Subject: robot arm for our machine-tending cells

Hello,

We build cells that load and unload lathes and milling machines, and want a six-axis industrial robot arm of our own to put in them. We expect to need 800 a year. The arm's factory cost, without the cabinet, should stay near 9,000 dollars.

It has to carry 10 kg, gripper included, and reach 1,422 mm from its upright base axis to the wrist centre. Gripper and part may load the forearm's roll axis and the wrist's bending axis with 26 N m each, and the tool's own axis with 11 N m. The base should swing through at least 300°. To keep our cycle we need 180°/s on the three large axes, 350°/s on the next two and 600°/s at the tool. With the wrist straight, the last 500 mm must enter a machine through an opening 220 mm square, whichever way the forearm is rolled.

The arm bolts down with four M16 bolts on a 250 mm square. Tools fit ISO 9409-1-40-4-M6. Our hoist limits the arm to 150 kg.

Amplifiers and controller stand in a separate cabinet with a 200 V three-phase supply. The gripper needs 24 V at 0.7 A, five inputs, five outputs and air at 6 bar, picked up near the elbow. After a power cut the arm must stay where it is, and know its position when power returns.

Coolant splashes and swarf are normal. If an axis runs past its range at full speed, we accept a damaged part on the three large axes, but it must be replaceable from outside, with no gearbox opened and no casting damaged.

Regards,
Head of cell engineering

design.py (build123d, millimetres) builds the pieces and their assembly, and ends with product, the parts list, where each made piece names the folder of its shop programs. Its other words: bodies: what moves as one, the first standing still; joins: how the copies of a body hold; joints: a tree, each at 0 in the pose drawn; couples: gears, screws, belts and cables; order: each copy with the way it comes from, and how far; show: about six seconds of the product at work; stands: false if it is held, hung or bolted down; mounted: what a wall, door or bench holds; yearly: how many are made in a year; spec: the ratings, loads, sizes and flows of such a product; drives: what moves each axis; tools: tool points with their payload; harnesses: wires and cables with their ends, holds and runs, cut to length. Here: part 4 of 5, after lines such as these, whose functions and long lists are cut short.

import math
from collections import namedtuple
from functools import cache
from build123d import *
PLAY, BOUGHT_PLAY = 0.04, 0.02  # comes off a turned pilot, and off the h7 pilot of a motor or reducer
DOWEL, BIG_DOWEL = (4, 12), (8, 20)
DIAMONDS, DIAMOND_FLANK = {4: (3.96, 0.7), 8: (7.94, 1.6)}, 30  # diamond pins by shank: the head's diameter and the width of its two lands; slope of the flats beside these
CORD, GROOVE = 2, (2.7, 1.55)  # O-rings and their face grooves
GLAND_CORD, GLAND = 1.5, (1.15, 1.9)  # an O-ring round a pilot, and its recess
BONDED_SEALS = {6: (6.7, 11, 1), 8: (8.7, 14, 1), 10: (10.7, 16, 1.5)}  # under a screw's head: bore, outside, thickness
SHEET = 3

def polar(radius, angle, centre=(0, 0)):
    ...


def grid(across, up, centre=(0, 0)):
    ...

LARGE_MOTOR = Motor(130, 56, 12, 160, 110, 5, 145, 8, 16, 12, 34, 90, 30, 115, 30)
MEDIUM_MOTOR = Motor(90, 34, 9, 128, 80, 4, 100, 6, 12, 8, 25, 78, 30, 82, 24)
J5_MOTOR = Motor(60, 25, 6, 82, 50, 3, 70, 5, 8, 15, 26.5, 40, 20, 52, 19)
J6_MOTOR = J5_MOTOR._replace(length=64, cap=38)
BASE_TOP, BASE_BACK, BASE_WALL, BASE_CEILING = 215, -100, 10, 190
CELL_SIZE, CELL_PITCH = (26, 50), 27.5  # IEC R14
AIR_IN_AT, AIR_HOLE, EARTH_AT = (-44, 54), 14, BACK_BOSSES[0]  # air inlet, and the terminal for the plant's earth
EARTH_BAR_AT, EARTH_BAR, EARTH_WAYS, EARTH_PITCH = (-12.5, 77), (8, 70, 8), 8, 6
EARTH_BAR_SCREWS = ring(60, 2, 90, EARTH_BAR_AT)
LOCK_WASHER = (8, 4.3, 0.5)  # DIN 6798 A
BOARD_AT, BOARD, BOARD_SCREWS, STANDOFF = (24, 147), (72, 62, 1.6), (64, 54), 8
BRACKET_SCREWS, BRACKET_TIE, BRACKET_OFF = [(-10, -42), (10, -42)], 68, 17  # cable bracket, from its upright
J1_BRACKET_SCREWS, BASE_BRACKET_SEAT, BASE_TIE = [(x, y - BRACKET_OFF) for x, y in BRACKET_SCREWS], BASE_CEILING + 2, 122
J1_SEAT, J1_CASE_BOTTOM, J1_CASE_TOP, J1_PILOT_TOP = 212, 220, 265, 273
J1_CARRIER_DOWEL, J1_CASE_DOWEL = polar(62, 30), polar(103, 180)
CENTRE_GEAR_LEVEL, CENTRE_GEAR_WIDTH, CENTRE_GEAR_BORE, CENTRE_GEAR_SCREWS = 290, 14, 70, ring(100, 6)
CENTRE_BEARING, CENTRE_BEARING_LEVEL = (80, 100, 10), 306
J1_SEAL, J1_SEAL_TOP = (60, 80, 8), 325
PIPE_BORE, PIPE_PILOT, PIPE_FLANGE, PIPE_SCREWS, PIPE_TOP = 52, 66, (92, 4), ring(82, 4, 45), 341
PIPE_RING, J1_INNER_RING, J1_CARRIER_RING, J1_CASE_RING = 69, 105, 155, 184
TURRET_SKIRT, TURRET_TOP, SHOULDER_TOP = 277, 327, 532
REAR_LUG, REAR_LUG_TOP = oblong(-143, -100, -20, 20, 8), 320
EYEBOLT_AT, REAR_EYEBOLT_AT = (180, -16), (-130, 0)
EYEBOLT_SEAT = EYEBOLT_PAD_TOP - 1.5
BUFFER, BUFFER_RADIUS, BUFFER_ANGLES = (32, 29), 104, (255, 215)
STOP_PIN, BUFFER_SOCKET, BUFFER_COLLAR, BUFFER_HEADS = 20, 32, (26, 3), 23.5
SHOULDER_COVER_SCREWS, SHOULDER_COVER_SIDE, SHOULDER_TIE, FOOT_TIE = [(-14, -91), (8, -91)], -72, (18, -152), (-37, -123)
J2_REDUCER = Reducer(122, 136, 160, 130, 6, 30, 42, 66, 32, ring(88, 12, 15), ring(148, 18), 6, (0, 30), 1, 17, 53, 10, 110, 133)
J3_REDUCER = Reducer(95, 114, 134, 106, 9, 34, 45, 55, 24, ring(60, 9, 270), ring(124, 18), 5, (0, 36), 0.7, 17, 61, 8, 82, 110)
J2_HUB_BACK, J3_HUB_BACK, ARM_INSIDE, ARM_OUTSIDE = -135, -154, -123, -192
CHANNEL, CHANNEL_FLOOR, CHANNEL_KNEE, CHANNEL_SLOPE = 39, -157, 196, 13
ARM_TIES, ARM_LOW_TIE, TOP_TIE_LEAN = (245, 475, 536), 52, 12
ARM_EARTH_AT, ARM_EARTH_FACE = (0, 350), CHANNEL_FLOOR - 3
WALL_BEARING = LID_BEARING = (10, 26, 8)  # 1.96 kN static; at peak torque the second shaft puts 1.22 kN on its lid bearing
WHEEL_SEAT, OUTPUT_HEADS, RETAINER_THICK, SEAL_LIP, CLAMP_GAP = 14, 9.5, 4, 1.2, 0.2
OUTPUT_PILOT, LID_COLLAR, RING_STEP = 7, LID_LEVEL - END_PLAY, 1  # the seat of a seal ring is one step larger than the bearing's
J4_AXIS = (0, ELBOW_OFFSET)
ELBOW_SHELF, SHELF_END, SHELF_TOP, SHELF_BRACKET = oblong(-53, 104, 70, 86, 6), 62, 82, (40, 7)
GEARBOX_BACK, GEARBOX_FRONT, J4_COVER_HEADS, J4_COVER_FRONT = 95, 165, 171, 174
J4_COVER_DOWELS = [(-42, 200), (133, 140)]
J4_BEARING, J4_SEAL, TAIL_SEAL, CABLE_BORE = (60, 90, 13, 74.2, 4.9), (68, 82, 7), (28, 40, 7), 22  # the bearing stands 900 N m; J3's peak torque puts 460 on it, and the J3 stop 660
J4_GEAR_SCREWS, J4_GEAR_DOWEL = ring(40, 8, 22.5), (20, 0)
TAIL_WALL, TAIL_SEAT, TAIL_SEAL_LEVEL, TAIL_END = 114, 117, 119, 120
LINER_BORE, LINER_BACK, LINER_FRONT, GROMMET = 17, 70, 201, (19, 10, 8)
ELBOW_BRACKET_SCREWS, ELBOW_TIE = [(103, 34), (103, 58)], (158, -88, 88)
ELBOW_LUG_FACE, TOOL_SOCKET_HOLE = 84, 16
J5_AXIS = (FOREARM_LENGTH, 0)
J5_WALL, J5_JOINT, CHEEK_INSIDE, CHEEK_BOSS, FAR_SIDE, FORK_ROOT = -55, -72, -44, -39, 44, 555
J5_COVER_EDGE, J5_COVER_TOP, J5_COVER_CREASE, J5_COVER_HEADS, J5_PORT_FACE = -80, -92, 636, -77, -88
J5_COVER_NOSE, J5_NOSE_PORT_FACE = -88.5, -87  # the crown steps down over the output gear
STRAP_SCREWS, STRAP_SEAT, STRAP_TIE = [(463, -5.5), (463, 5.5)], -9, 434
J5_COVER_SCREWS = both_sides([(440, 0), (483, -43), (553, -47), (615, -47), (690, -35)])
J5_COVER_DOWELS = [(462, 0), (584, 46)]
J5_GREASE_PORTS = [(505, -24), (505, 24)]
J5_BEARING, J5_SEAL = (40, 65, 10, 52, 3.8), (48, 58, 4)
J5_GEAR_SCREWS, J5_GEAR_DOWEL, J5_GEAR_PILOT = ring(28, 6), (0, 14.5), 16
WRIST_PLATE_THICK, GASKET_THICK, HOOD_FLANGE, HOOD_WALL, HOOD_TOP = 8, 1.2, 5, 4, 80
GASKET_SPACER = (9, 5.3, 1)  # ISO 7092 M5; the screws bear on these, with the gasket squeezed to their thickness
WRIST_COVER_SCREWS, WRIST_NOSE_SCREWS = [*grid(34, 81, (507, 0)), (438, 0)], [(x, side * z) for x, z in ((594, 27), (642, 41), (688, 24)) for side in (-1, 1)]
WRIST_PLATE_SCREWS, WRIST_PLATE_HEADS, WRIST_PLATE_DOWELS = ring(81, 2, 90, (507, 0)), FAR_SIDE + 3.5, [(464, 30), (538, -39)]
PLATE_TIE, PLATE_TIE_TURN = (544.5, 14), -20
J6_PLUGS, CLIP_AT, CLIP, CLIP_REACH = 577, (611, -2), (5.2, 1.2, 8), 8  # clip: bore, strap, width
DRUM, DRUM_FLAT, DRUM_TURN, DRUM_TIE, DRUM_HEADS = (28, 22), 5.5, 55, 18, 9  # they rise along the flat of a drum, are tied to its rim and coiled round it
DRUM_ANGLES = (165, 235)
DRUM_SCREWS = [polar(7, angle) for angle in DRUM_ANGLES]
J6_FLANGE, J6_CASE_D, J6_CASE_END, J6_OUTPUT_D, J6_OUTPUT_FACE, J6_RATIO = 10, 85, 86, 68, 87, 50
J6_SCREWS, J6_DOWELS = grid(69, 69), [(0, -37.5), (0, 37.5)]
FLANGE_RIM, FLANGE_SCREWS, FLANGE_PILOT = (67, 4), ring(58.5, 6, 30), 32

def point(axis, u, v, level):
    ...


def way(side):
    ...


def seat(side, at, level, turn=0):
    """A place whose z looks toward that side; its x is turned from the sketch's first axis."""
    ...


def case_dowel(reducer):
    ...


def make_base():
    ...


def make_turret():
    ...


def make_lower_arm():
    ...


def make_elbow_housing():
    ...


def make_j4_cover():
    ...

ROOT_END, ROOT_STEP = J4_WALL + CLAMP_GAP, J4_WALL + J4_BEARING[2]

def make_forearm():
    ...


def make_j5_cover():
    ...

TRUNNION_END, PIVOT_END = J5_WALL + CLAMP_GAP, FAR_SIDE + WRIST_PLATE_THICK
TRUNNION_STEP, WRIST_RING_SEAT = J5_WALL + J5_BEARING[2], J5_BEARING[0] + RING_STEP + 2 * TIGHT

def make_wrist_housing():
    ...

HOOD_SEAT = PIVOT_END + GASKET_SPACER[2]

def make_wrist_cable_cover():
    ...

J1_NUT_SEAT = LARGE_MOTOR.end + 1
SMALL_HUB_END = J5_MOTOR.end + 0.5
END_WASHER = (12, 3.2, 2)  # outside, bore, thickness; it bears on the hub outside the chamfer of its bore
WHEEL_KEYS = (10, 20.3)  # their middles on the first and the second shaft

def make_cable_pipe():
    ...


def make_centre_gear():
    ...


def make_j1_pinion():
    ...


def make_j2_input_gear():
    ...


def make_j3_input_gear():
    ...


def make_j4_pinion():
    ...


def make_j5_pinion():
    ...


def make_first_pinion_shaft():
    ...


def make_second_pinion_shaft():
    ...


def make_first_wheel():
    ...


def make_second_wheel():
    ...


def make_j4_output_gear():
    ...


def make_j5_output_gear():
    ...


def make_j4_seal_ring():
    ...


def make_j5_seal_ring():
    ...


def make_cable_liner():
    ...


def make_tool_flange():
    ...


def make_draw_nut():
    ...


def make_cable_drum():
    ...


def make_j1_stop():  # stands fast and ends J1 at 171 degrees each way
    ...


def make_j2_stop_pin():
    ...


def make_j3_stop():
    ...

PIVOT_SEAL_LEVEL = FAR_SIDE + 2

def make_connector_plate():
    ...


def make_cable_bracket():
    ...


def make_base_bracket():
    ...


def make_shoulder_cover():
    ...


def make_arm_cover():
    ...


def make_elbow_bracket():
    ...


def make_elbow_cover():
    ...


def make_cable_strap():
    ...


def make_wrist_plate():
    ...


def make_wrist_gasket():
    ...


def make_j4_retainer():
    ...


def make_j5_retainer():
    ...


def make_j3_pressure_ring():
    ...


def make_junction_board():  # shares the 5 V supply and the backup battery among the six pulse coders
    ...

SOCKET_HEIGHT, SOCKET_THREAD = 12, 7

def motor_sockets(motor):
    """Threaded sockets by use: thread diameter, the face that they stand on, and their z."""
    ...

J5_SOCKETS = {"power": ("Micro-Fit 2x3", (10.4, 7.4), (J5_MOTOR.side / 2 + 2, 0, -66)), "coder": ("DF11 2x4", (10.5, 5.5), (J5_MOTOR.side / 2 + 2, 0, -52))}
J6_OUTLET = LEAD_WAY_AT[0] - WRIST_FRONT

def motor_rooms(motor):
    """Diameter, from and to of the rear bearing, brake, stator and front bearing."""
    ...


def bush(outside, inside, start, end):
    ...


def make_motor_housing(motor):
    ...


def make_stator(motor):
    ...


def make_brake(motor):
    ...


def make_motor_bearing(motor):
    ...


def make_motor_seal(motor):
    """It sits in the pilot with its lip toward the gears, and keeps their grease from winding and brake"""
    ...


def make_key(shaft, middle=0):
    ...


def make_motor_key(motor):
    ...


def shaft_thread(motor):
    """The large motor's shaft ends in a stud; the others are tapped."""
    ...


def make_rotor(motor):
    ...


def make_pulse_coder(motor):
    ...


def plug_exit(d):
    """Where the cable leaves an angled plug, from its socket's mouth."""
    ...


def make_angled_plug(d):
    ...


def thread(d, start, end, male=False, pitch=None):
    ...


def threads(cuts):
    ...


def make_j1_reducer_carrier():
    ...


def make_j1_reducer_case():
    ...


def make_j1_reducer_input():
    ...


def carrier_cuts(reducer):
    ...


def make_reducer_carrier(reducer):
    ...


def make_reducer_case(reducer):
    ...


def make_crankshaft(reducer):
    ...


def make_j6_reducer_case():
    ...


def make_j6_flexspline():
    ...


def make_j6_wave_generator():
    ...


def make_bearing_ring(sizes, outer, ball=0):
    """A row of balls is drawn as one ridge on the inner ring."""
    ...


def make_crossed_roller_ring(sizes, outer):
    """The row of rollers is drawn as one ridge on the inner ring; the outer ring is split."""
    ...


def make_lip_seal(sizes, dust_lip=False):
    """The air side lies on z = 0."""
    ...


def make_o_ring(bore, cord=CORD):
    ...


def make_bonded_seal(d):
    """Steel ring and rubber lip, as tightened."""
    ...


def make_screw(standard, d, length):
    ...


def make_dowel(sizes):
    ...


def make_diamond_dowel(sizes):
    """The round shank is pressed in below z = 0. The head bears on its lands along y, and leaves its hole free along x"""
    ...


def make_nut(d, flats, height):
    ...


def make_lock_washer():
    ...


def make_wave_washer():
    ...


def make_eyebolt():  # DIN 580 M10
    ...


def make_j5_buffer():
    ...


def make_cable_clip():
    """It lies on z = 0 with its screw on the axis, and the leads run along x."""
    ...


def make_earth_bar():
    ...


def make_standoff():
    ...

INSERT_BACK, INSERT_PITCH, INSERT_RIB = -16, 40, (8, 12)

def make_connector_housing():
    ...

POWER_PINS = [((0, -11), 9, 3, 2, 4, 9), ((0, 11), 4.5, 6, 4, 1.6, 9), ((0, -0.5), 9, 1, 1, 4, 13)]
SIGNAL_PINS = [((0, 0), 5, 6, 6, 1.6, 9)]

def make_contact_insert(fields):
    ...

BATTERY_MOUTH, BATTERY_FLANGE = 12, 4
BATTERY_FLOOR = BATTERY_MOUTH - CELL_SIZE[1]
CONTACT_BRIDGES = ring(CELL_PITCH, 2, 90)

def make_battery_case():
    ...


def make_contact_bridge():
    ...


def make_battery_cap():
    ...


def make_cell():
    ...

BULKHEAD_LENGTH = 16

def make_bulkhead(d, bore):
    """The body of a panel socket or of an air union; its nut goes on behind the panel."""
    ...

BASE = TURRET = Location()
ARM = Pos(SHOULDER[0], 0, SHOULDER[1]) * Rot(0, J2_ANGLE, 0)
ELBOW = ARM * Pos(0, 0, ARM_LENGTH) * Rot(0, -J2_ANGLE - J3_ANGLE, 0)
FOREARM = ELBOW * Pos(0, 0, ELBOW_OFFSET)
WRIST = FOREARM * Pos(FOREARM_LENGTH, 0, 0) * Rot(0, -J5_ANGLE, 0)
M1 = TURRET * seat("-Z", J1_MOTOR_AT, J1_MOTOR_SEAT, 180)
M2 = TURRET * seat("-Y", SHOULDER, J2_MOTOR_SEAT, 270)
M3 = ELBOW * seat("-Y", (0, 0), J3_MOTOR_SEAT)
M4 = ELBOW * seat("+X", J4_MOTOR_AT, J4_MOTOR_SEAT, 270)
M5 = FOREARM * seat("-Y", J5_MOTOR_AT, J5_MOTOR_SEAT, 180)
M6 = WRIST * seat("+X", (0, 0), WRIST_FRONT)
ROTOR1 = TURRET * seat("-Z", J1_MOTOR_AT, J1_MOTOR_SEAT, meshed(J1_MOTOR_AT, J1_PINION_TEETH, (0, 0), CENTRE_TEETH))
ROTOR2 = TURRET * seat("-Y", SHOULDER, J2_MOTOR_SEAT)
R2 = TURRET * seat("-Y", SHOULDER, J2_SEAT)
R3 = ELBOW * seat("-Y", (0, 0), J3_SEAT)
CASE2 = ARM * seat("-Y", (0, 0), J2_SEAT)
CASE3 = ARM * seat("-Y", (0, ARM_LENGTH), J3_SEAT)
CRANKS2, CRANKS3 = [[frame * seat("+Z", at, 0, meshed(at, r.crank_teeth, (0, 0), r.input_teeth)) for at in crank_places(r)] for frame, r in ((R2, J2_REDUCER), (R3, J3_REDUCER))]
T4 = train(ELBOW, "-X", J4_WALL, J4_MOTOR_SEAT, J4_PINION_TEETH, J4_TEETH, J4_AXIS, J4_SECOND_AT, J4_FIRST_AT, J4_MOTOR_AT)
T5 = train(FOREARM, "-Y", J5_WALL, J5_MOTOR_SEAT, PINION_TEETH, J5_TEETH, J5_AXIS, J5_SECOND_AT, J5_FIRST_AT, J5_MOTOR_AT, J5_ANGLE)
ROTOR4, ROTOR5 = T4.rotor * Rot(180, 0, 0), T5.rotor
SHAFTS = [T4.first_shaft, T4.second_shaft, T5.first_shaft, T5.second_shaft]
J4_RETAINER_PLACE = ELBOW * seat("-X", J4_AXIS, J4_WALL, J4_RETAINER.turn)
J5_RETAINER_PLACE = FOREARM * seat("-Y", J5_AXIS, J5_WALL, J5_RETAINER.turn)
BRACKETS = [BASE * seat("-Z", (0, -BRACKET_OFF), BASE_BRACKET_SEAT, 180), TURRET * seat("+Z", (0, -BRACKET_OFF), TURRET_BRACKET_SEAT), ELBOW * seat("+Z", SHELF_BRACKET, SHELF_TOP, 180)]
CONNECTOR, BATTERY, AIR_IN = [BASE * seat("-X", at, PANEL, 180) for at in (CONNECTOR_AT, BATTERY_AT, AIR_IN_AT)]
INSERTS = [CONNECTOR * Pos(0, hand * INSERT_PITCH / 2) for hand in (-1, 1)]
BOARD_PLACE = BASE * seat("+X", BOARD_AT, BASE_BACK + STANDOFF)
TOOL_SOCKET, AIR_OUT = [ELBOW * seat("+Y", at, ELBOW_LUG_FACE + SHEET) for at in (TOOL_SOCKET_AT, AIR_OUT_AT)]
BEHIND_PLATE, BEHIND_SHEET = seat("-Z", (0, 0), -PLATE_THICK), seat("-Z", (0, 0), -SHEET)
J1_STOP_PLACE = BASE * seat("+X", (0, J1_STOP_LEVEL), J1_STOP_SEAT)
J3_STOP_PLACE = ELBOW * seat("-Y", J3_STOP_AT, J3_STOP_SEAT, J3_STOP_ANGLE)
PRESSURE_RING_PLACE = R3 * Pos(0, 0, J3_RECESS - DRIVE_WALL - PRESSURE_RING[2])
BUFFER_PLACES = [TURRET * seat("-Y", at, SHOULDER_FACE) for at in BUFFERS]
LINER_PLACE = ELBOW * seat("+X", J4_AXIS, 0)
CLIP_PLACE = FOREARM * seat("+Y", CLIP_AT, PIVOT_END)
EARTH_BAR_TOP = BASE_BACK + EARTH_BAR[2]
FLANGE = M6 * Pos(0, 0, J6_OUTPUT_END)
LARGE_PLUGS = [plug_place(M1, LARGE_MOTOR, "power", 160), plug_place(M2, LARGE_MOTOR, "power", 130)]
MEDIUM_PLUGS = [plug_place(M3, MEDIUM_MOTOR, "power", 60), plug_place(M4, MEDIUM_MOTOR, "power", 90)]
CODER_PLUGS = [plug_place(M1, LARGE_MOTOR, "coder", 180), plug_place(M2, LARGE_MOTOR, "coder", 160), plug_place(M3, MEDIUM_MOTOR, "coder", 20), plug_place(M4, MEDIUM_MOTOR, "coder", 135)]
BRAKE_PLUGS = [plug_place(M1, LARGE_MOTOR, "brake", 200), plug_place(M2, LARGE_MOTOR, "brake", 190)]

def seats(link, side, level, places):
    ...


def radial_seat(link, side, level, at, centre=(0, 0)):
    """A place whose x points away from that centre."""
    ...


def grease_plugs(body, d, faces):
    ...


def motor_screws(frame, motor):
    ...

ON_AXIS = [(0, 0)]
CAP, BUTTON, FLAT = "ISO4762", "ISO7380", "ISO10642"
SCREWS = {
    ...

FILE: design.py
    "J5 cover screw": ("forearm", CAP, 5, 16, seats(FOREARM, "-Y", J5_COVER_HEADS, J5_COVER_SCREWS)),
    "J5 grease plug": grease_plugs("forearm", 6, seats(FOREARM, "-Y", J5_PORT_FACE, J5_GREASE_PORTS) + seats(FOREARM, "-Y", J5_NOSE_PORT_FACE, [J5_AXIS])),
    "Cable strap screw": ("forearm", CAP, 5, 10, seats(FOREARM, "+Y", STRAP_SEAT + SHEET, STRAP_SCREWS)),
    "Wrist plate screw": ("forearm", CAP, 4, 12, seats(FOREARM, "+Y", WRIST_PLATE_HEADS, WRIST_PLATE_SCREWS)),
    "Cable clip screw": ("forearm", CAP, 3, 6, seats(CLIP_PLACE, "+Z", 2 * CLIP[1], ON_AXIS)),
    "Cable drum screw": ("wrist", CAP, 3, 16, seats(WRIST, "+Y", PIVOT_END + DRUM_HEADS, DRUM_SCREWS)),
    "Wrist cover screw": ("forearm", CAP, 5, 25, seats(FOREARM, "+Y", HOOD_SEAT + HOOD_FLANGE, WRIST_COVER_SCREWS)),
    "Wrist nose screw": ("forearm", CAP, 5, 12, seats(FOREARM, "+Y", HOOD_SEAT + HOOD_FLANGE, WRIST_NOSE_SCREWS)),
    "J5 gear screw": ("wrist", CAP, 5, 25, seats(T5.output, "+Z", OUTPUT_HEADS, J5_GEAR_SCREWS)),
    "J6 motor screw": ("wrist", CAP, 5, 14, motor_screws(M6, J6_MOTOR)),
    "J6 reducer screw": ("wrist", CAP, 5, 20, seats(M6, "+Z", J6_FLANGE, J6_SCREWS)),
    "J6 grease plug": grease_plugs("wrist", 6, seats(M6, "+Y", J6_CASE_D / 2 - 3.5, [(0, 24)])),
    "Flange screw": ("flange", BUTTON, 4, 12, seats(FLANGE, "+Z", FLANGE_RIM[1], FLANGE_SCREWS)),
}
PLUGS = [name for name in SCREWS if name.endswith("plug")]
SEALED_SCREWS = ["Well bolt", *PLUGS]
# Dowels stand half in each piece; their z looks out of the piece that they are pressed into
# A pilot or one round dowel centres each piece. A diamond pin clocks it, and is pressed in with its lands square to the line to that centre
DOWEL_PAIRS = [(ELBOW, "+X", GEARBOX_FRONT, J4_COVER_DOWELS), (FOREARM, "-Y", J5_JOINT, J5_COVER_DOWELS), (M6, "+Z", 0, J6_DOWELS), (FOREARM, "+Y", FAR_SIDE, WRIST_PLATE_DOWELS)]
PAIR_HOSTS = ["Elbow housing-1", "Forearm-1", "Wrist housing-1", "Forearm-1"]
DOWELS = [*[link * seat(side, pair[1], level) for link, side, level, pair in DOWEL_PAIRS], FOREARM * seat("-X", J4_GEAR_DOWEL, ROOT_END), WRIST * seat("-Y", J5_GEAR_DOWEL, TRUNNION_END)]
DOWEL_HOSTS = [*PAIR_HOSTS, "Forearm-1", "Wrist housing-1"]
DIAMOND_DOWELS = [*[radial_seat(link, side, level, *pair) for link, side, level, pair in DOWEL_PAIRS], radial_seat(R2, "+Z", 0, J2_REDUCER.dowel),
                  *[radial_seat(case, "-Z", reducer.flange_to, case_dowel(reducer)) for case, reducer in ((CASE2, J2_REDUCER), (CASE3, J3_REDUCER))], radial_seat(R3, "+Z", 0, J3_REDUCER.dowel)]
DIAMOND_HOSTS = [*PAIR_HOSTS, "Turret-1", *["Lower arm-1"] * 2, "Elbow housing-1"]
BIG_DOWELS = [radial_seat(BASE, "+Z", J1_SEAT, J1_CARRIER_DOWEL), radial_seat(TURRET, "-Z", J1_CASE_TOP, J1_CASE_DOWEL)]


def screws(name):
    _, standard, d, length, places = SCREWS[name]
    return copies(make_screw(standard, d, length), *places)


def seals(name):
    _, _, d, _, places = SCREWS[name]
    return copies(make_bonded_seal(d), *[place * Pos(0, 0, -BONDED_SEALS[d][2]) for place in places])


def copies(piece, *places):
    return [place * piece for place in places]


def o_rings(bore, *faces):
    return copies(make_o_ring(bore), *[face * Pos(0, 0, CORD / 2 - GROOVE[1]) for face in faces])


def motor_bearings(motor, *frames):
    return copies(make_motor_bearing(motor), *[frame * Pos(0, 0, room[1]) for frame in frames for room in motor_rooms(motor)[::3]])


if __name__ == "__main__":
    assembly = Compound(children=[
        BASE * make_base(),  # Base-1
        BASE * make_connector_plate(),  # Connector plate-1
        CONNECTOR * make_connector_housing(),  # Connector housing-1
        INSERTS[0] * make_contact_insert(POWER_PINS),  # Power insert-1
        INSERTS[1] * make_contact_insert(SIGNAL_PINS),  # Signal insert-1
        BATTERY * make_battery_case(),  # Battery case-1
        BATTERY * make_battery_cap(),  # Battery cap-1
        *copies(make_contact_bridge(), *seats(BATTERY, "+Z", BATTERY_MOUTH, CONTACT_BRIDGES)),  # Battery contact
        BASE * make_earth_bar(),  # Earth bar-1
        *copies(make_lock_washer(), BASE * seat("-X", EARTH_AT, BASE_BACK), ARM * seat("-Y", ARM_EARTH_AT, ARM_EARTH_FACE), *seats(BASE, "+X", EARTH_BAR_TOP, EARTH_BAR_SCREWS)),  # Earth lock washer
        *copies(make_cell(), *seats(BATTERY, "+Z", BATTERY_FLOOR, grid(CELL_PITCH, CELL_PITCH)[::2]), *seats(BATTERY, "-Z", BATTERY_MOUTH, grid(CELL_PITCH, CELL_PITCH)[1::2])),  # Cell
        BOARD_PLACE * make_junction_board(),  # Junction board-1
        *copies(make_standoff(), *seats(BOARD_PLACE, "+Z", -STANDOFF, grid(*BOARD_SCREWS))),  # Standoff
        *copies(make_bulkhead(AIR_HOLE, 6), AIR_IN, AIR_OUT),  # Air union
        *copies(make_nut(AIR_HOLE, 17, 4), AIR_IN * BEHIND_PLATE, AIR_OUT * BEHIND_SHEET),  # Air union nut
        BRACKETS[0] * make_base_bracket(),  # Base bracket-1
        *copies(make_cable_bracket(), *BRACKETS[1:]),  # Cable bracket
        J1_STOP_PLACE * make_j1_stop(),  # J1 stop-1
        BASE * make_j1_reducer_carrier(),  # J1 reducer carrier-1
        TURRET * make_j1_reducer_case(),  # J1 reducer case-1
        TURRET * make_j1_reducer_input(),  # J1 reducer input-1
        BASE * make_cable_pipe(),  # Cable pipe-1
        Pos(0, 0, CENTRE_GEAR_LEVEL) * make_centre_gear(),  # Centre gear-1
        Pos(0, 0, CENTRE_BEARING_LEVEL) * make_bearing_ring(CENTRE_BEARING, True, 4),  # Centre bearing outer ring-1
        Pos(0, 0, CENTRE_BEARING_LEVEL) * make_bearing_ring(CENTRE_BEARING, False, 4),  # Centre bearing inner ring-1
        Pos(0, 0, CENTRE_BEARING_LEVEL + CENTRE_BEARING[2] - CLAMP_GAP) * make_wave_washer(),  # Wave washer-1
        seat("-Z", (0, 0), J1_SEAL_TOP) * make_lip_seal(J1_SEAL, dust_lip=True),  # J1 oil seal-1
        TURRET * make_turret(),  # Turret-1
        *copies(make_eyebolt(), Pos(*EYEBOLT_AT, EYEBOLT_SEAT) * Rot(0, 0, 25), Pos(*REAR_EYEBOLT_AT, REAR_LUG_TOP)),  # Eyebolt
        *copies(make_j2_stop_pin(), *BUFFER_PLACES),  # J2 stop pin
        *copies(bush(BUFFER[0], STOP_PIN - PLAY, 0, BUFFER[1]), *BUFFER_PLACES),  # J2 buffer
        TURRET * make_shoulder_cover(),  # Shoulder cover-1
        *copies(make_motor_housing(LARGE_MOTOR), M1, M2),  # Large motor housing
        *copies(make_stator(LARGE_MOTOR), M1, M2),  # Large motor stator
        *copies(make_brake(LARGE_MOTOR), M1, M2),  # Large motor brake
        *motor_bearings(LARGE_MOTOR, M1, M2),  # Large motor bearing
        *copies(make_motor_seal(LARGE_MOTOR), M1, M2),  # Large motor seal
        *copies(make_pulse_coder(LARGE_MOTOR), M1, M2),  # Large motor encoder
        *copies(make_rotor(LARGE_MOTOR), ROTOR1, ROTOR2),  # Large motor rotor
        *copies(make_motor_key(LARGE_MOTOR), ROTOR1, ROTOR2),  # Large key
        ROTOR1 * make_j1_pinion(),  # J1 pinion-1
        ROTOR1 * Pos(0, 0, J1_NUT_SEAT) * bush(20, 10.5, 0, 2),  # J1 pinion washer-1
        ROTOR1 * Pos(0, 0, J1_NUT_SEAT + 2) * make_nut(10, 16, 8.4),  # J1 pinion nut-1
        ROTOR2 * Pos(0, 0, LARGE_MOTOR.end) * make_draw_nut(),  # Draw nut-1
        ROTOR2 * make_j2_input_gear(),  # J2 input gear-1
        R2 * make_reducer_carrier(J2_REDUCER),  # J2 reducer carrier-1
        CASE2 * make_reducer_case(J2_REDUCER),  # J2 reducer case-1
        *copies(make_crankshaft(J2_REDUCER), *CRANKS2),  # J2 crank gear
        ARM * make_lower_arm(),  # Lower arm-1
        ARM * make_arm_cover(),  # Arm cover-1
        R3 * make_reducer_carrier(J3_REDUCER),  # J3 reducer carrier-1
        CASE3 * make_reducer_case(J3_REDUCER),  # J3 reducer case-1
        *copies(make_crankshaft(J3_REDUCER), *CRANKS3),  # J3 crank gear
        ELBOW * make_elbow_housing(),  # Elbow housing-1
        PRESSURE_RING_PLACE * make_j3_pressure_ring(),  # J3 pressure ring-1
        J3_STOP_PLACE * make_j3_stop(),  # J3 stop-1
        ELBOW * make_elbow_bracket(),  # Elbow bracket-1
        ELBOW * make_elbow_cover(),  # Elbow cover-1
        TOOL_SOCKET * make_bulkhead(TOOL_SOCKET_HOLE, 9),  # Tool socket-1
        TOOL_SOCKET * BEHIND_SHEET * make_nut(TOOL_SOCKET_HOLE, 19, 4),  # Tool socket nut-1
        *copies(make_motor_housing(MEDIUM_MOTOR), M3, M4),  # Medium motor housing
        *copies(make_stator(MEDIUM_MOTOR), M3, M4),  # Medium motor stator
        *copies(make_brake(MEDIUM_MOTOR), M3, M4),  # Medium motor brake
        *motor_bearings(MEDIUM_MOTOR, M3, M4),  # Medium motor bearing
        *copies(make_motor_seal(MEDIUM_MOTOR), M3, M4),  # Medium motor seal
        *copies(make_pulse_coder(MEDIUM_MOTOR), M3, M4),  # Medium motor encoder
        *copies(make_rotor(MEDIUM_MOTOR), M3, ROTOR4),  # Medium motor rotor
        *copies(make_motor_key(MEDIUM_MOTOR), M3, ROTOR4),  # Medium key
        M3 * make_j3_input_gear(),  # J3 input gear-1
        ROTOR4 * make_j4_pinion(),  # J4 pinion-1
        *copies(make_angled_plug(23), *LARGE_PLUGS),  # Large power plug
        *copies(make_angled_plug(17), *MEDIUM_PLUGS),  # Medium power plug
        *copies(make_angled_plug(12), *CODER_PLUGS),  # Coder plug
        *copies(make_angled_plug(12), *BRAKE_PLUGS),  # Brake plug
        *copies(make_first_pinion_shaft(), T4.first_shaft, T5.first_shaft),  # First pinion shaft
        *copies(make_first_wheel(), T4.first_shaft, T5.first_shaft),  # First wheel
        *copies(make_second_pinion_shaft(), T4.second_shaft, T5.second_shaft),  # Second pinion shaft
        *copies(make_second_wheel(), T4.second_shaft, T5.second_shaft),  # Second wheel
        *copies(make_key(WHEEL_SEAT), *[shaft * Pos(0, 0, z) for shaft, z in zip(SHAFTS, 2 * WHEEL_KEYS)]),  # Wheel key
        *copies(make_bearing_ring(WALL_BEARING, True), *[shaft * Pos(0, 0, -CLAMP_GAP - WALL_BEARING[2]) for shaft in SHAFTS]),  # Wall bearing outer ring

        *copies(make_bearing_ring(WALL_BEARING, False), *[shaft * Pos(0, 0, -CLAMP_GAP - WALL_BEARING[2]) for shaft in SHAFTS]),  # Wall bearing inner ring
        *copies(make_bearing_ring(LID_BEARING, True), *[shaft * Pos(0, 0, LID_COLLAR) for shaft in SHAFTS]),  # Lid bearing outer ring
        *copies(make_bearing_ring(LID_BEARING, False), *[shaft * Pos(0, 0, LID_COLLAR) for shaft in SHAFTS]),  # Lid bearing inner ring
        ELBOW * make_j4_cover(),  # J4 cover-1
        T4.output * Pos(0, 0, -J4_BEARING[2]) * make_crossed_roller_ring(J4_BEARING, True),  # J4 bearing outer ring-1
        T4.output * Pos(0, 0, -J4_BEARING[2]) * make_crossed_roller_ring(J4_BEARING, False),  # J4 bearing inner ring-1
        J4_RETAINER_PLACE * make_j4_retainer(),  # J4 retainer-1
        ELBOW * seat("-X", J4_AXIS, J4_COVER_FRONT - SEAL_LIP) * make_lip_seal(J4_SEAL),  # J4 oil seal-1
        FOREARM * seat("+X", (0, 0), ROOT_STEP) * make_j4_seal_ring(),  # J4 seal ring-1
        LINER_PLACE * Pos(0, 0, TAIL_SEAL_LEVEL) * make_lip_seal(TAIL_SEAL),  # Cable way seal-1
        LINER_PLACE * make_cable_liner(),  # Cable liner-1
        LINER_PLACE * Pos(0, 0, LINER_BACK) * bush(*GROMMET[:2], 0, GROMMET[2]),  # Liner grommet-1
        T4.output * make_j4_output_gear(),  # J4 output gear-1
        FOREARM * make_forearm(),  # Forearm-1
        FOREARM * make_cable_strap(),  # Cable strap-1
        M5 * make_motor_housing(J5_MOTOR),  # J5 motor housing-1
        M5 * make_stator(J5_MOTOR),  # J5 motor stator-1
        M5 * make_brake(J5_MOTOR),  # J5 motor brake-1
        *motor_bearings(J5_MOTOR, M5),  # J5 motor bearing
        M5 * make_motor_seal(J5_MOTOR),  # J5 motor seal-1
        M5 * make_pulse_coder(J5_MOTOR),  # J5 motor encoder-1
        ROTOR5 * make_rotor(J5_MOTOR),  # J5 motor rotor-1
        *copies(make_motor_key(J5_MOTOR), ROTOR5, M6),  # Small key
        ROTOR5 * make_j5_pinion(),  # J5 pinion-1
        *copies(bush(*END_WASHER[:2], 0, END_WASHER[2]), *[rotor * Pos(0, 0, SMALL_HUB_END) for rotor in (ROTOR5, M6)]),  # Shaft end washer
        T5.output * Pos(0, 0, -J5_BEARING[2]) * make_crossed_roller_ring(J5_BEARING, True),  # J5 bearing outer ring-1
        T5.output * Pos(0, 0, -J5_BEARING[2]) * make_crossed_roller_ring(J5_BEARING, False),  # J5 bearing inner ring-1
        J5_RETAINER_PLACE * make_j5_retainer(),  # J5 retainer-1
        *copies(make_lip_seal(J5_SEAL), FOREARM * seat("-Y", J5_AXIS, CHEEK_BOSS - SEAL_LIP), FOREARM * seat("+Y", J5_AXIS, PIVOT_SEAL_LEVEL)),  # J5 oil seal
        *copies(make_j5_seal_ring(), WRIST * seat("+Y", (0, 0), TRUNNION_STEP), WRIST * seat("-Y", (0, 0), PIVOT_END)),  # J5 seal ring
        FOREARM * seat("+X", (0, 0), FORK_ROOT) * make_j5_buffer(),  # J5 buffer-1
        T5.output * make_j5_output_gear(),  # J5 output gear-1
        FOREARM * make_j5_cover(),  # J5 cover-1
        FOREARM * make_wrist_plate(),  # Wrist plate-1
        FOREARM * make_wrist_gasket(),  # Wrist gasket-1
        *copies(bush(*GASKET_SPACER[:2], 0, GASKET_SPACER[2]), *seats(FOREARM, "+Y", PIVOT_END, WRIST_COVER_SCREWS + WRIST_NOSE_SCREWS)),  # Gasket spacer
        FOREARM * make_wrist_cable_cover(),  # Wrist cable cover-1
        WRIST * make_wrist_housing(),  # Wrist housing-1
        WRIST * make_cable_drum(),  # Cable drum-1
        CLIP_PLACE * make_cable_clip(),  # Cable clip-1
        M6 * make_motor_housing(J6_MOTOR),  # J6 motor housing-1
        M6 * make_stator(J6_MOTOR),  # J6 motor stator-1
        M6 * make_brake(J6_MOTOR),  # J6 motor brake-1
        *motor_bearings(J6_MOTOR, M6),  # J6 motor bearing
        M6 * make_motor_seal(J6_MOTOR),  # J6 motor seal-1
        M6 * make_pulse_coder(J6_MOTOR),  # J6 motor encoder-1
        M6 * make_rotor(J6_MOTOR),  # J6 motor rotor-1
        M6 * make_j6_reducer_case(),  # J6 reducer case-1
        M6 * make_j6_wave_generator(),  # J6 wave generator-1
        M6 * make_j6_flexspline(),  # J6 flexspline-1
        FLANGE * make_tool_flange(),  # Tool flange-1
        *o_rings(PIPE_RING, seat("-Z", (0, 0), J1_SEAT)),  # Pipe O-ring
        *o_rings(J1_INNER_RING, seat("-Z", (0, 0), J1_SEAT)),  # J1 inner O-ring
        *o_rings(J1_CARRIER_RING, seat("-Z", (0, 0), J1_SEAT)),  # J1 carrier O-ring
        *o_rings(J1_CASE_RING, seat("+Z", (0, 0), J1_CASE_TOP)),  # J1 case O-ring
        *o_rings(LARGE_MOTOR.o_ring, M1, M2),  # Large O-ring
        *o_rings(J2_REDUCER.carrier_ring, R2 * Rot(180, 0, 0), CASE3 * Pos(0, 0, J3_REDUCER.flange_to)),  # Reducer O-ring
        *o_rings(J2_REDUCER.case_ring, CASE2 * Pos(0, 0, J2_REDUCER.flange_to)),  # J2 case O-ring
        *o_rings(MEDIUM_MOTOR.o_ring, M3, M4, R3 * Rot(180, 0, 0)),  # Medium O-ring
        *o_rings(J5_MOTOR.o_ring, M5, M6),  # Small O-ring
        T4.output * Pos(0, 0, GLAND_CORD / 2 - CLAMP_GAP - GLAND[1]) * make_o_ring(TAIL_SEAL[0], GLAND_CORD),  # Forearm O-ring-1
        *copies(make_diamond_dowel(BIG_DOWEL), *BIG_DOWELS),  # Big dowel
        *copies(make_dowel(DOWEL), *[place * Pos(0, 0, -DOWEL[1] / 2) for place in DOWELS]),  # Dowel
        *copies(make_diamond_dowel(DOWEL), *DIAMOND_DOWELS),  # Diamond dowel
        *screws("Pipe screw"),  # Pipe screw
        *screws("J1 carrier bolt"),  # J1 carrier bolt
        *screws("Base bracket screw"),  # Base bracket screw
        *screws("Plate screw"),  # Plate screw
        *screws("Connector screw"),  # Connector screw
        *screws("Battery case screw"),  # Battery case screw
        *screws("Battery cap screw"),  # Battery cap screw
        *screws("Earth screw"),  # Earth screw
        *screws("Board screw"),  # Board screw
        *screws("Centre gear screw"),  # Centre gear screw
        *screws("Turret bolt"),  # Turret bolt
        *screws("J1 grease plug"),  # J1 grease plug
        *screws("J1 motor screw"),  # J1 motor screw
        *screws("J2 motor screw"),  # J2 motor screw
        *screws("J2 carrier bolt"),  # J2 carrier bolt
        *screws("Buffer bolt"),  # Buffer bolt
        *screws("Turret bracket screw"),  # Turret bracket screw
        *screws("Shoulder cover screw"),  # Shoulder cover screw
        *screws("J2 draw bolt"),  # J2 draw bolt
        *screws("J2 case screw"),  # J2 case screw
        *screws("J3 case screw"),  # J3 case screw
        *screws("Arm grease plug"),  # Arm grease plug
        *screws("Arm cover screw"),  # Arm cover screw
        *screws("J3 carrier bolt"),  # J3 carrier bolt
        *screws("J3 motor screw"),  # J3 motor screw
        *screws("J4 motor screw"),  # J4 motor screw
        *screws("J3 draw bolt"),  # J3 draw bolt
        *screws("J4 draw bolt"),  # J4 draw bolt
        *screws("J3 stop screw"),  # J3 stop screw
        *screws("Elbow bracket screw"),  # Elbow bracket screw
        *screws("Elbow cover screw"),  # Elbow cover screw
        *screws("Elbow lug screw"),  # Elbow lug screw
        *screws("Shelf bracket screw"),  # Shelf bracket screw
        *screws("J4 cover screw"),  # J4 cover screw
        *screws("J4 grease plug"),  # J4 grease plug
        *screws("J4 retainer screw"),  # J4 retainer screw
        *screws("J4 gear screw"),  # J4 gear screw
        *screws("J5 retainer screw"),  # J5 retainer screw
        *screws("J5 motor screw"),  # J5 motor screw
        *screws("J5 pinion screw"),  # J5 pinion screw
        *screws("Wave generator screw"),  # Wave generator screw
        *screws("J5 cover screw"),  # J5 cover screw
        *screws("J5 grease plug"),  # J5 grease plug
        *screws("Cable strap screw"),  # Cable strap screw
        *screws("Wrist cover screw"),  # Wrist cover screw
        *screws("Wrist nose screw"),  # Wrist nose screw
        *screws("J5 gear screw"),  # J5 gear screw
        *screws("J6 motor screw"),  # J6 motor screw
        *screws("J6 reducer screw"),  # J6 reducer screw
        *screws("J6 grease plug"),  # J6 grease plug
        *screws("Flange screw"),  # Flange screw
        *screws("Well bolt"),  # Well bolt
        *screws("J1 outlet plug"),  # J1 outlet plug
        *screws("J1 stop screw"),  # J1 stop screw
        *screws("J2 outlet plug"),  # J2 outlet plug
        *screws("J3 outlet plug"),  # J3 outlet plug
        *screws("Arm earth screw"),  # Arm earth screw
        *screws("Base earth screw"),  # Base earth screw
        *screws("J4 jacking screw"),  # J4 jacking screw
        *screws("Wrist plate screw"),  # Wrist plate screw
        *screws("Cable clip screw"),  # Cable clip screw
        *screws("Cable drum screw"),  # Cable drum screw
        *seals("Well bolt"),  # Well bolt seal
        *seals("J1 grease plug"),  # J1 grease plug seal
        *seals("J1 outlet plug"),  # J1 outlet plug seal
        *seals("J2 outlet plug"),  # J2 outlet plug seal
        *seals("Arm grease plug"),  # Arm grease plug seal
        *seals("J3 outlet plug"),  # J3 outlet plug seal
        *seals("J4 grease plug"),  # J4 grease plug seal
        *seals("J5 grease plug"),  # J5 grease plug seal
        *seals("J6 grease plug"),  # J6 grease plug seal
    ])


def spot(frame, x=0, y=0, z=0):
    return [round(v, 3) for v in (frame * Pos(x, y, z)).position]


def toward(frame, direction, length=1):
    """A direction of that frame, given as "+X" or as a vector, in the product's frame."""
    local = point(direction, 0, 0, way(direction)) if isinstance(direction, str) else Vector(direction).normalized()
    return [round(v * length, 6) for v in (frame * Pos(local)).position - frame.position]


# The controller stands in its own cabinet, holds the drivers, the brake relays and the stop circuit, and plugs into the base's connector.
#   200 V three-phase, one servo amplifier an axis: J1 and J2 9 A (25 A peak), J3 and J4 4 A (14 A), J5 and J6 1.2 A (4 A); power insert to each motor, J1 and J2 on its 40 A contacts
#   90 V DC, one brake relay an axis, 0.3 A: power insert to each spring brake, which holds when the stop circuit opens
#   5 V, 0.6 A, from the servo card: signal insert to the junction board, and from there with the serial pairs to the six pulse coders
#   6 V, four C cells: battery case to the junction board, for the coders' position memory
#   24 V, 0.7 A, with five inputs and five outputs: signal insert to the tool socket; air at 6 bar runs beside it
#   Earth: the leading pin of the power insert to the bar on the connector plate, and from there to the lower arm and to each motor, whose bare seat earths its link
#   Screens: a coder cable's has a drain wire on a pin of its own at every plug; the junction board joins them, and earths them through its standoffs. Those of the motor and tool cables are clamped in their plugs' shells
#   Outside the castings every lead lies in a jacket, on which its plug's gland seals and grips. Inside the J1 pipe and the J4 liner the motor cables are stripped, so that their cores twist one by one
AXES = ("J1", "J2", "J3", "J4", "J5", "J6")
MOTOR_CABLES = dict(zip(AXES, [(1, 6.5, 9)] * 2 + [(0.5, 6, 4)] * 2 + [(0.25, 5.1, 1.2)] * 2))  # mm2, diameter, amps
BRAKE_CABLE = (0.25, 3.6, 0.3)  # of J1 and J2; the other brakes are fed through their motor's cable
M23_PINS = (1, 2, 6, 3)  # U, V, W, PE in the M23 power insert 5+PE, whose third contact leads and is bonded to the shell
M17_PINS = (1, 2, 3, 7, 5, 6)  # U, V, W, PE and the brake in the M17 power insert 6+PE, where that contact is the seventh
POWER_NETS = [*[f"{axis}_{lead}" for leads in ("UVW", ("BK+", "BK-")) for axis in AXES for lead in leads], "PE"]
LINK_NETS = ["+5V", "+5V", "GND", "GND", *[f"{axis}_SD{pole}" for axis in AXES for pole in "PN"], "BAT_SENSE", "GND", "SCREEN"]
BATTERY_NETS = ["CELLS", "GND"]
TOOL_NETS = ["+24V", "0V", *[f"R{kind}{n}" for kind in "IO" for n in range(1, 6)]]
CORE_COLOURS = "white brown green yellow grey pink blue red black violet orange".split()


def coder_nets(axis):
    return ["+5V", "GND", f"{axis}_SDP", f"{axis}_SDN", "VBAT", "GND", "SCREEN"]


def motor_leads(axis):
    """Net, mm2, colour and amps of each core."""
    size, _, amps = MOTOR_CABLES[axis]
    return [*[(f"{axis}_{phase}", size, colour, amps) for phase, colour in zip("UVW", ("red", "white", "black"))], ("PE", size, "green-yellow", 0),
            *[(f"{axis}_BK{pole}", BRAKE_CABLE[0] if axis in AXES[:2] else size, colour, BRAKE_CABLE[2]) for pole, colour in zip("+-", ("blue", "brown"))]]


def loose_cores(axis, starts, ends):
    return [[net, start, end, f"{size} mm2 PTFE 600 V {colour}", amps] for (net, size, colour, amps), start, end in zip(motor_leads(axis), starts, ends)]


def pins(end, axis=AXES[0]):
    """The six pins of a motor; where several jackets end together, each axis has its own."""
    return [f"{end}.{6 * AXES.index(axis) + n}" for n in range(1, 7)]


def motor_wires(axis):
    supply = [f"earth.{AXES.index(axis) + 1}" if net == "PE" else f"power.{POWER_NETS.index(net) + 1}" for net, *_ in motor_leads(axis)]
    return loose_cores(axis, supply, pins("pipe", axis)) + loose_cores(axis, pins("liner", axis), pins(f"{axis} power")) * (axis in AXES[4:])


def motor_cables(axis):
    def jacket(kind, d, end, leads, starts, ends):
        return {"kind": f"{len(leads)}x{leads[0][1]} {kind} robot cable", "d": d, "from": "pipe", "to": end,
                "cores": [[net, near.split(".")[1], far.split(".")[1], colour, amps] for (net, _, colour, amps), near, far in zip(leads, starts, ends)]}
    leads, starts, d, plug = motor_leads(axis), pins("pipe", axis), MOTOR_CABLES[axis][1], f"{axis} power"
    if axis in AXES[:2]:
        return [jacket("screened PTFE 600 V", d, plug, leads[:4], starts, [f"{plug}.{n}" for n in M23_PINS]), jacket("PTFE", BRAKE_CABLE[1], f"{axis} brake", leads[4:], starts[4:], pins(f"{axis} brake"))]
    return [jacket("screened PTFE 600 V", d, "liner", leads, starts, pins("liner", axis)) if axis in AXES[4:] else jacket("screened PTFE 600 V", d, plug, leads, starts, [f"{plug}.{n}" for n in M17_PINS])]


def cores(nets, first_pin, amps):
    return [[net, str(first_pin + k), str(k + 1), "black" if net == "SCREEN" else CORE_COLOURS[k % len(CORE_COLOURS)], amps if k < 2 else 0.01] for k, net in enumerate(nets)]


def cable(kind, d, start, end, nets, amps=0.1, first_pin=1):
    """The last net is the screen's drain wire."""
    return {"kind": f"{len(nets) - 1}x{kind}", "d": d, "from": start, "to": end, "cores": cores(nets, first_pin, amps)}


def on(frame, at, along, **holder):
    return {"at": spot(frame, *at), "along": toward(frame, along), **holder}


def wire_end(copy, by, frame, at, out, **more):
    return {"on": copy, "by": by, "at": spot(frame, *at), "out": toward(frame, out), **more}


def drawn_plug(copy, plug, by, place):
    return wire_end(copy, by, place, plug_exit(int(by[1:3])), "+X", drawn=plug, keyed="by its keyway and label")


def via(frame, *points):
    return [spot(frame, *p) for p in points]


def inline_plug(use, out, **more):
    """One half of a pair that lies on the wrist plate, under the cable cover."""
    return wire_end("Wrist plate-1", J5_SOCKETS[use][0], FOREARM, (J6_PLUGS, PIVOT_END + 7, 7 if use == "coder" else -2), out, row=toward(FOREARM, "+Y"), **more)


def coil(radius, start, end, high, low):
    """Points round the J5 axis, between two angles and two levels."""
    angles = range(start, end + 1, 45)
    return via(FOREARM, *[point("Y", *polar(radius, angle, J5_AXIS), high + (low - high) * (angle - start) / (end - start)) for angle in angles])


ENDS = {
    "power": wire_end("Connector housing-1", f"heavy-duty {len(POWER_NETS)}", INSERTS[0], (0, 0, INSERT_BACK), "-Z", drawn="Power insert-1", amps=10, fitted_in_place=True),
    "signal": wire_end("Connector housing-1", "heavy-duty 36", INSERTS[1], (0, 0, INSERT_BACK), "-Z", drawn="Signal insert-1", amps=10, fitted_in_place=True),
    "earth": wire_end("Earth bar-1", "spring", BASE, (EARTH_BAR_TOP, *EARTH_BAR_AT), "+X", row=[0, 0, 1], pitch=EARTH_PITCH),
    "arm earth": wire_end("Arm earth screw-1", "ring M4", ARM, point("Y", *ARM_EARTH_AT, ARM_EARTH_FACE - LOCK_WASHER[2]), "-Z", row=toward(ARM, "-Y")),
    **{f"J6 {use}": inline_plug(use, "-X", mates=f"J6 leads.{use}") for use in J5_SOCKETS},
    "pipe": on(TURRET, (0, -2, PIPE_TOP - 2), "+Z", by="strip", body="turret"),
    "liner": on(LINER_PLACE, (0, 0, LINER_BACK + 20), "+Z", by="strip", body="elbow"),
    "link": {"board": "Junction board-1", "ref": "J7"},
    **{f"{axis} board": {"board": "Junction board-1", "ref": axis, "keyed": "by its label"} for axis in AXES},
    "air in": wire_end("Air union-1", "fitting", AIR_IN, (0, 0, -BULKHEAD_LENGTH), "-Z"),
    "air out": wire_end("Air union-2", "fitting", AIR_OUT, (0, 0, -BULKHEAD_LENGTH), "-Z"),
    "tool": wire_end("Elbow cover-1", "M12 12", TOOL_SOCKET, (0, 0, -BULKHEAD_LENGTH), "-Z", drawn="Tool socket-1", fitted_in_place=True),
    **{f"J{n} power": drawn_plug(f"Large motor housing-{n}", f"Large power plug-{n}", "M23 6", LARGE_PLUGS[n - 1]) for n in (1, 2)},
    **{f"J{n} coder": drawn_plug(f"Large motor encoder-{n}", f"Coder plug-{n}", "M12 8", CODER_PLUGS[n - 1]) for n in (1, 2)},
    **{f"J{n} brake": drawn_plug(f"Large motor housing-{n}", f"Brake plug-{n}", "M12 4", BRAKE_PLUGS[n - 1]) for n in (1, 2)},
    **{f"J{n + 2} power": drawn_plug(f"Medium motor housing-{n}", f"Medium power plug-{n}", "M17 7", MEDIUM_PLUGS[n - 1]) for n in (1, 2)},
    **{f"J{n + 2} coder": drawn_plug(f"Medium motor encoder-{n}", f"Coder plug-{n + 2}", "M12 8", CODER_PLUGS[n + 1]) for n in (1, 2)},
    **{f"J5 {use}": wire_end("J5 motor housing-1", kind, M5, mouth, "+X", row=toward(M5, "+Y")) for use, (kind, _, mouth) in J5_SOCKETS.items()},
}
HOLDS = {
    "coder fork": on(BASE, (-5, 32, 152), "-X"),
    "earth fork": on(BASE, (-42, -24, 52), (0.4, 0, -1)),
    "base tie": on(BRACKETS[0], (0, 8.5, BASE_TIE), "-Z", tie="Base bracket-1"),
    "turret tie": on(BRACKETS[1], (0, 14, BRACKET_TIE), "+Z", tie="Cable bracket-1"),
    "J1 fork": on(TURRET, (-42, -8, 462), (-1, 0, 0.3)),
    "J2 fork": on(TURRET, (68, 44, 420), (0.25, 0.3, -1)),
    "foot tie": on(TURRET, (*FOOT_TIE, TURRET_TOP + 14), (1, -1, 0), tie="Shoulder cover-1"),
    "shoulder tie": on(TURRET, (*SHOULDER_TIE, TURRET_TOP + 16), (1, 0, 0.1), tie="Shoulder cover-1"),
    "low tie": on(ARM, (0, -167, CHANNEL_KNEE - ARM_LOW_TIE + 3), (0, -0.2, 1), tie="Arm cover-1"),
    **{name: on(ARM, (0, ARM_OUTSIDE + 12.5, z), "+Z", tie="Arm cover-1") for name, z in zip(("middle tie", "high tie"), ARM_TIES)},
    "top tie": on(ARM, (0, ARM_OUTSIDE + 15, ARM_TIES[2]), point("Y", *polar(1, 90 + TOP_TIE_LEAN), 0), tie="Arm cover-1"),
    "elbow tie": on(ELBOW, (ELBOW_TIE[0] - 15, *ELBOW_TIE[1:]), (0.1, 1, 0.05), tie="Elbow bracket-1"),
    "tool fork": on(ELBOW, (136, -20, 53), (-0.45, 1, -0.6)),
    "motor fork": on(ELBOW, (84, 38, 44), (-0.55, 1, 0.2)),
    "shelf tie": on(BRACKETS[2], (0, SHELF_BRACKET[1], BRACKET_TIE), "-X", tie="Cable bracket-2"),
    "grommet": on(LINER_PLACE, (0, 0, LINER_BACK + GROMMET[2] / 2), "+Z", by="Liner grommet-1"),
    "forearm tie": on(FOREARM, (STRAP_TIE, 0, 0), "+X", tie="Cable strap-1"),
    "plate tie": on(FOREARM, point("Y", *PLATE_TIE, PIVOT_END + 3.5), point("Y", *polar(1, PLATE_TIE_TURN), 0), tie="Wrist plate-1"),
}
BARE_RUNS = [
    *[[f"{axis} board", 88, "coder fork"] for axis in AXES],
    ["signal", 190, *via(BASE, (-45, -38, 146), (-22, -26, 112), (-34, 6, 106)), "link"],
    ["earth", 60, "earth fork"],
    ["power", 90, *via(BASE, (-56, -36, 96)), "earth fork"],
    ["air in", 480, *via(BASE, (-30, -56, 42), (48, -48, 48), (82, -10, 82), (66, 12, 135), (25, 10, 175), (14, 10, 230), (12, 7, 290)), "pipe"],  # passes the base tie, to twist over its whole length
    ["middle tie", 104, "arm earth"],
    ["signal", 525, *via(BASE, (0, -45, 148), (58, -45, 136), (78, -40, 94), (56, -24, 60), (28, -8, 92), (22, -4, 150), (16, -4, 215), (13, -4, 290)), "pipe"],  # and so does the tool cable, which keeps its screen
    ["base tie", 275, "pipe"],  # just slack enough to hang clear of the pipe
    ["grommet", 16, "liner"],
    *[["J1 fork", length, f"J1 {use}"] for use, length in (("power", 85), ("coder", 135), ("brake", 125))],
    ["J2 fork", 106, "J2 power"],
    ["J2 fork", 180, *via(TURRET, (78, 80, 387), (80, 135, 380), (98, 162, 380)), "J2 coder"],
    ["J2 fork", 95, *via(TURRET, (88, 50, 372)), "J2 brake"],
    ["tool fork", 106, "J3 power"],
    ["motor fork", 116, "J4 power"],
    ["tool fork", 96, "tool"],
    ["tool fork", 101, "air out"],
    ["motor fork", 98, *via(ELBOW, (64, 74, 52)), "J3 coder"],
    ["motor fork", 148, *via(ELBOW, (30, 66, 54), (-8, 70, 74)), "J4 coder"],
    ["forearm tie", 55, "J5 power"],
    ["forearm tie", 50, "J5 coder"],
    ["plate tie", 32, "J6 power"],
    ["plate tie", 30, "J6 coder"],
]
BRAIDED_RUNS = [
    ["coder fork", 265, *via(BASE, (40, 34, 140), (62, 28, 80), (34, 10, 22)), "base tie"],
    ["earth fork", 105, *via(BASE, (-20, -14, 22)), "base tie"],
    ["pipe", 72, "turret tie"],
    ["turret tie", 73, "J1 fork"],
    ["turret tie", 135, *via(TURRET, (16, 5, 448), (48, 29, 452)), "J2 fork"],
    ["turret tie", 262, *via(TURRET, (-32, -14, 452), (-78, -30, 422), (-82, -74, 364)), "foot tie", 66, "shoulder tie"],
    ["elbow tie", 81, "tool fork", 82, "motor fork"],
    ["motor fork", 270, *via(ELBOW, (42, 72, 60), (8, 72, 96), (-22, 45, 124), (-20, 10, 146)), "shelf tie"],
    ["shelf tie", 34, "grommet"],
    ["liner", 347, "forearm tie"],
    ["forearm tie", 150, *via(FOREARM, (460, 20, 8), (474, 52, 16), (500, 60, 25), (524, 57, 24)), "plate tie"],
]
SLEEVED_RUNS = [
    ["shoulder tie", 355, *via(TURRET, (92, -188, 378), (134, -222, 450), (112, -196, 508)), "low tie"],
    ["top tie", 490, *via(ARM, (-24, -190, 578)), *via(ELBOW, (-28, -220, -40), (-4, -252, -16), (40, -256, 8), (88, -234, 36), (122, -185, 62)), "elbow tie"],
]
CHANNEL_RUN = {"via": ["low tie", 100, "middle tie", 231, "high tie", 62, "top tie"], "cover": "grey sleeve 24"}
RUNS = [*BARE_RUNS, CHANNEL_RUN, *[{"via": run, "cover": cover} for cover, runs in (("braid", BRAIDED_RUNS), ("grey sleeve 30", SLEEVED_RUNS)) for run in runs]]
HARNESSES = [
    {"name": "Arm", "after": "Brake plug-1", "ends": ENDS, "holds": HOLDS, "runs": RUNS,
     "wires": [*[wire for axis in AXES for wire in motor_wires(axis)],
               ["PE", f"power.{len(POWER_NETS)}", f"earth.{EARTH_WAYS}", "AWG16 flex 600 V green-yellow"], ["PE", f"earth.{EARTH_WAYS - 1}", "arm earth.1", "AWG20 flex 600 V green-yellow"]],
     "cables": [*[jacketed for axis in AXES for jacketed in motor_cables(axis)],
                *[cable("0.08 screened twisted-pair robot cable", 3.2, f"{axis} board", f"{axis} coder", coder_nets(axis)) for axis in AXES],
                {"kind": f"{len(TOOL_NETS)}x0.14 screened PTFE robot cable", "d": 5.8, "from": "signal", "to": "tool", "cores": cores(TOOL_NETS, len(LINK_NETS) + 1, 0.7)},
                cable("0.14 screened twisted-pair cable", 5.8, "signal", "link", LINK_NETS, 0.3),
                {"kind": "PU hose 6x4", "d": 6, "from": "air in", "to": "air out"}]},
    # Three loose turns round the drum wind and unwind like a clock spring, so J5 bends the leads a little and does not twist them
    {"name": "J6 leads", "after": "Cable clip screw-1",
     "ends": {"motor": wire_end("J6 motor housing-1", "lead", M6, (J6_MOTOR.side / 2 + 1, 0, J6_OUTLET), "+X", row=toward(M6, "+Y"), pitch=0.6), **{use: inline_plug(use, "+X") for use in J5_SOCKETS}},
     "holds": {"drum tie": on(WRIST, point("Y", *polar(DRUM[0] / 2 + 1.5, DRUM_ANGLES[0]), PIVOT_END + DRUM_TIE), point("Y", *polar(1, DRUM_ANGLES[0] + 90), 0), tie="Cable drum-1"),
               "clip": on(CLIP_PLACE, (0, -CLIP_REACH, CLIP[0] / 2 + CLIP[1]), "-X", by="Cable clip-1")},
     "runs": [["motor", 70, *via(WRIST, (10, 54, 1), (7, 66, 10), (-4, 70, 14)), "drum tie"],
              {"via": ["drum tie", 398, *coil(19, 135, 1170, PIVOT_END + DRUM_TIE, PIVOT_END + 3), "clip"], "cover": "braid"}, ["clip", 29, "power"], ["clip", 31, "coder"]],
     "wires": [[net, f"motor.{n}", f"power.{n}", f"{'AWG24 PTFE' if n > 4 else 'AWG22 PTFE 600 V'} {colour}", amps] for n, (net, _, colour, amps) in enumerate(motor_leads("J6"), 1)],
     "cables": [cable("0.05 screened twisted-pair PTFE robot cable", 2.4, "motor", "coder", coder_nets("J6"), first_pin=7)]},
    {"name": "Battery", "after": "Board screw-1",
     "ends": {"case": wire_end("Battery case-1", "solder", BATTERY, (0, 0, BATTERY_FLOOR - 3), "-Z", row=[0, 1, 0], pitch=8), "board": {"board": "Junction board-1", "ref": "J8"}},
     "runs": [{"via": ["case", 80, "board"], "cover": "twisted"}],
     "wires": [[net, f"case.{n}", f"board.{n}", f"AWG24 {colour}", 0.01] for n, (net, colour) in enumerate(zip(BATTERY_NETS, ("red", "black")), 1)]},
]


# ---- Product
def each(piece, *numbers):
    return [f"{piece}-{n}" for n in numbers or range(1, len(SCREWS[piece][4]) + 1)]


def seals_of(name):
    return [copy.replace("-", " seal-") for copy in each(name)]


def one(*pieces):
    return [f"{piece}-1" for piece in pieces]


def made(material, finish, *pieces):
    return {piece: {"folder": piece.lower().replace(" ", "_"), "material": material, "finish": finish} for piece in pieces}


def bought(name, material, finish, grams, tapped_holes=()):
    return {"bought": name, "material": material, "finish": finish, "grams": grams} | ({"threads": list(tapped_holes)} if tapped_holes else {})


def motor_pieces(size, motor, name, grams):
    sockets = {use: thread(d, (face + SOCKET_HEIGHT, 0, z), (face + 2, 0, z), True, 1) for use, (d, face, z) in motor_sockets(motor).items() if motor.side > J5_MOTOR.side}
    parts = {"housing": ("aluminium", "black paint", 0.2, [t for use, t in sockets.items() if use != "coder"]), "stator": ("copper", "copper", 0.37, ()), "brake": ("steel", "blackened steel", 0.18, ()),
             "bearing": ("bearing steel", "ground steel", 0.015, ()), "encoder": ("PBT-GF30", "#c8202c plastic", 0.04, [t for use, t in sockets.items() if use == "coder"]),
             "rotor": ("steel", "ground steel", 0.18, [shaft_thread(motor)]), "seal": ("rubber", "black rubber", 0.0007, ())}
    return {f"{size} motor {part}": bought(name, material, finish, round(share * grams), holes) for part, (material, finish, share, holes) in parts.items()}


def reducer_pieces(joint, reducer, name, grams):
    return {f"{joint} reducer carrier": bought(name, "bearing steel", "blackened steel", round(0.6 * grams), threads(carrier_cuts(reducer))),
            f"{joint} reducer case": bought(name, "bearing steel", "blackened steel", round(0.33 * grams)), f"{joint} crank gear": bought(name, "bearing steel", "ground steel", round(0.035 * grams))}


def bearing_pieces(bearing, name, grams):
    return {f"{bearing} bearing {which} ring": bought(name, "bearing steel", "ground steel", round(share * grams, 1)) for which, share in (("outer", 0.6), ("inner", 0.4))}


def seal_piece(sizes, grams, form="type A"):
    return bought("rotary shaft seal {} x {} x {}, {}, nbr".format(*sizes, form), "rubber", "black rubber", grams)


def diamond_piece(sizes, grams):
    return bought("diamond locating pin {} m6 x {}, hardened, head {} with lands of {}".format(*sizes, *DIAMONDS[sizes[0]]), "steel", "ground steel", grams)


def motor_case(size, n):
    return [*[f"{size} motor {part}-{n}" for part in ("housing", "stator", "brake", "encoder", "seal")], *each(f"{size} motor bearing", 2 * n - 1, 2 * n)]


def rings(bearing, n=1):
    return [f"{bearing} bearing outer ring-{n}", f"{bearing} bearing inner ring-{n}"]


YELLOW, GEAR_STEEL = "#f5d20f paint", "case-hardening steel 16MnCr5"
BULKHEAD_THREADS = {d: ([thread(d, (0, 0, -BULKHEAD_LENGTH), (0, 0, 0), True, 1)], [thread(d, (0, 0, 0), (0, 0, 4), False, 1)]) for d in (AIR_HOLE, TOOL_SOCKET_HOLE)}
CONNECTOR_NAME = "heavy-duty panel connector, size 16 B, 250 V, modular crimp inserts: 6 pins of 40 A, 24 and 36 of 10 A, leading earth"
CAP_NAME = "cap with contact bridges for the battery case"
PIECES = {
    **made("ductile iron", "#3a3c3e paint", "Base"),
    **made("ductile iron", YELLOW, "Turret"),
    # solution treated and aged to T6 before they are machined
    **made("aluminium A356", YELLOW, "Lower arm", "Elbow housing", "J4 cover", "Forearm", "J5 cover", "Wrist housing", "Wrist cable cover"),
    **made("aluminium 5052-H32", YELLOW, "Wrist plate", "Arm cover", "Elbow cover"),
    **made("structural steel S355", YELLOW, "Shoulder cover", "Elbow bracket", "J3 stop"),
    **made("structural steel S355", "zinc steel", "Connector plate", "Base bracket", "Cable bracket", "Cable strap"),
    **made("structural steel S355", "blackened steel", "J1 stop"),
    **made("alloy steel 42CrMo4", "blackened steel", "J4 retainer", "J5 retainer", "J3 pressure ring"),
    **made("steel C45", "blackened steel", "Tool flange", "Draw nut", "Cable pipe", "J2 stop pin"),
    **made("bearing steel 100Cr6", "ground steel", "J4 seal ring", "J5 seal ring"),
    **made("acetal (POM)", "black plastic", "Cable liner"),

    **made("PA12", "white plastic", "Cable drum"),
    **made(GEAR_STEEL, "ground steel", "Centre gear", "J1 pinion", "J2 input gear", "J3 input gear", "J4 pinion", "J5 pinion", "First pinion shaft", "Second pinion shaft", "First wheel", "Second wheel", "J4 output gear", "J5 output gear"),
    **made("rubber NBR", "black rubber", "Wrist gasket"),
    **made("FR4", "green plastic", "Junction board"),
    **motor_pieces("Large", LARGE_MOTOR, "AC servo motor 200 V 9 A 1.2 kW, 5.7 N m, 16 N m peak, 5000 rpm, 130 flange, with FKM shaft seal, 9 N m spring brake and absolute encoder", 7500),
    **motor_pieces("Medium", MEDIUM_MOTOR, "AC servo motor 200 V 4 A 0.6 kW, 2 N m, 7 N m peak, 6000 rpm, 90 flange, with FKM shaft seal, 3 N m spring brake and absolute encoder", 3600),
    **motor_pieces("J5", J5_MOTOR, "AC servo motor 200 V 0.25 kW, 0.65 N m, 2.2 N m peak, 6000 rpm, 60 flange, with FKM shaft seal, 1 N m spring brake and absolute encoder", 1200),
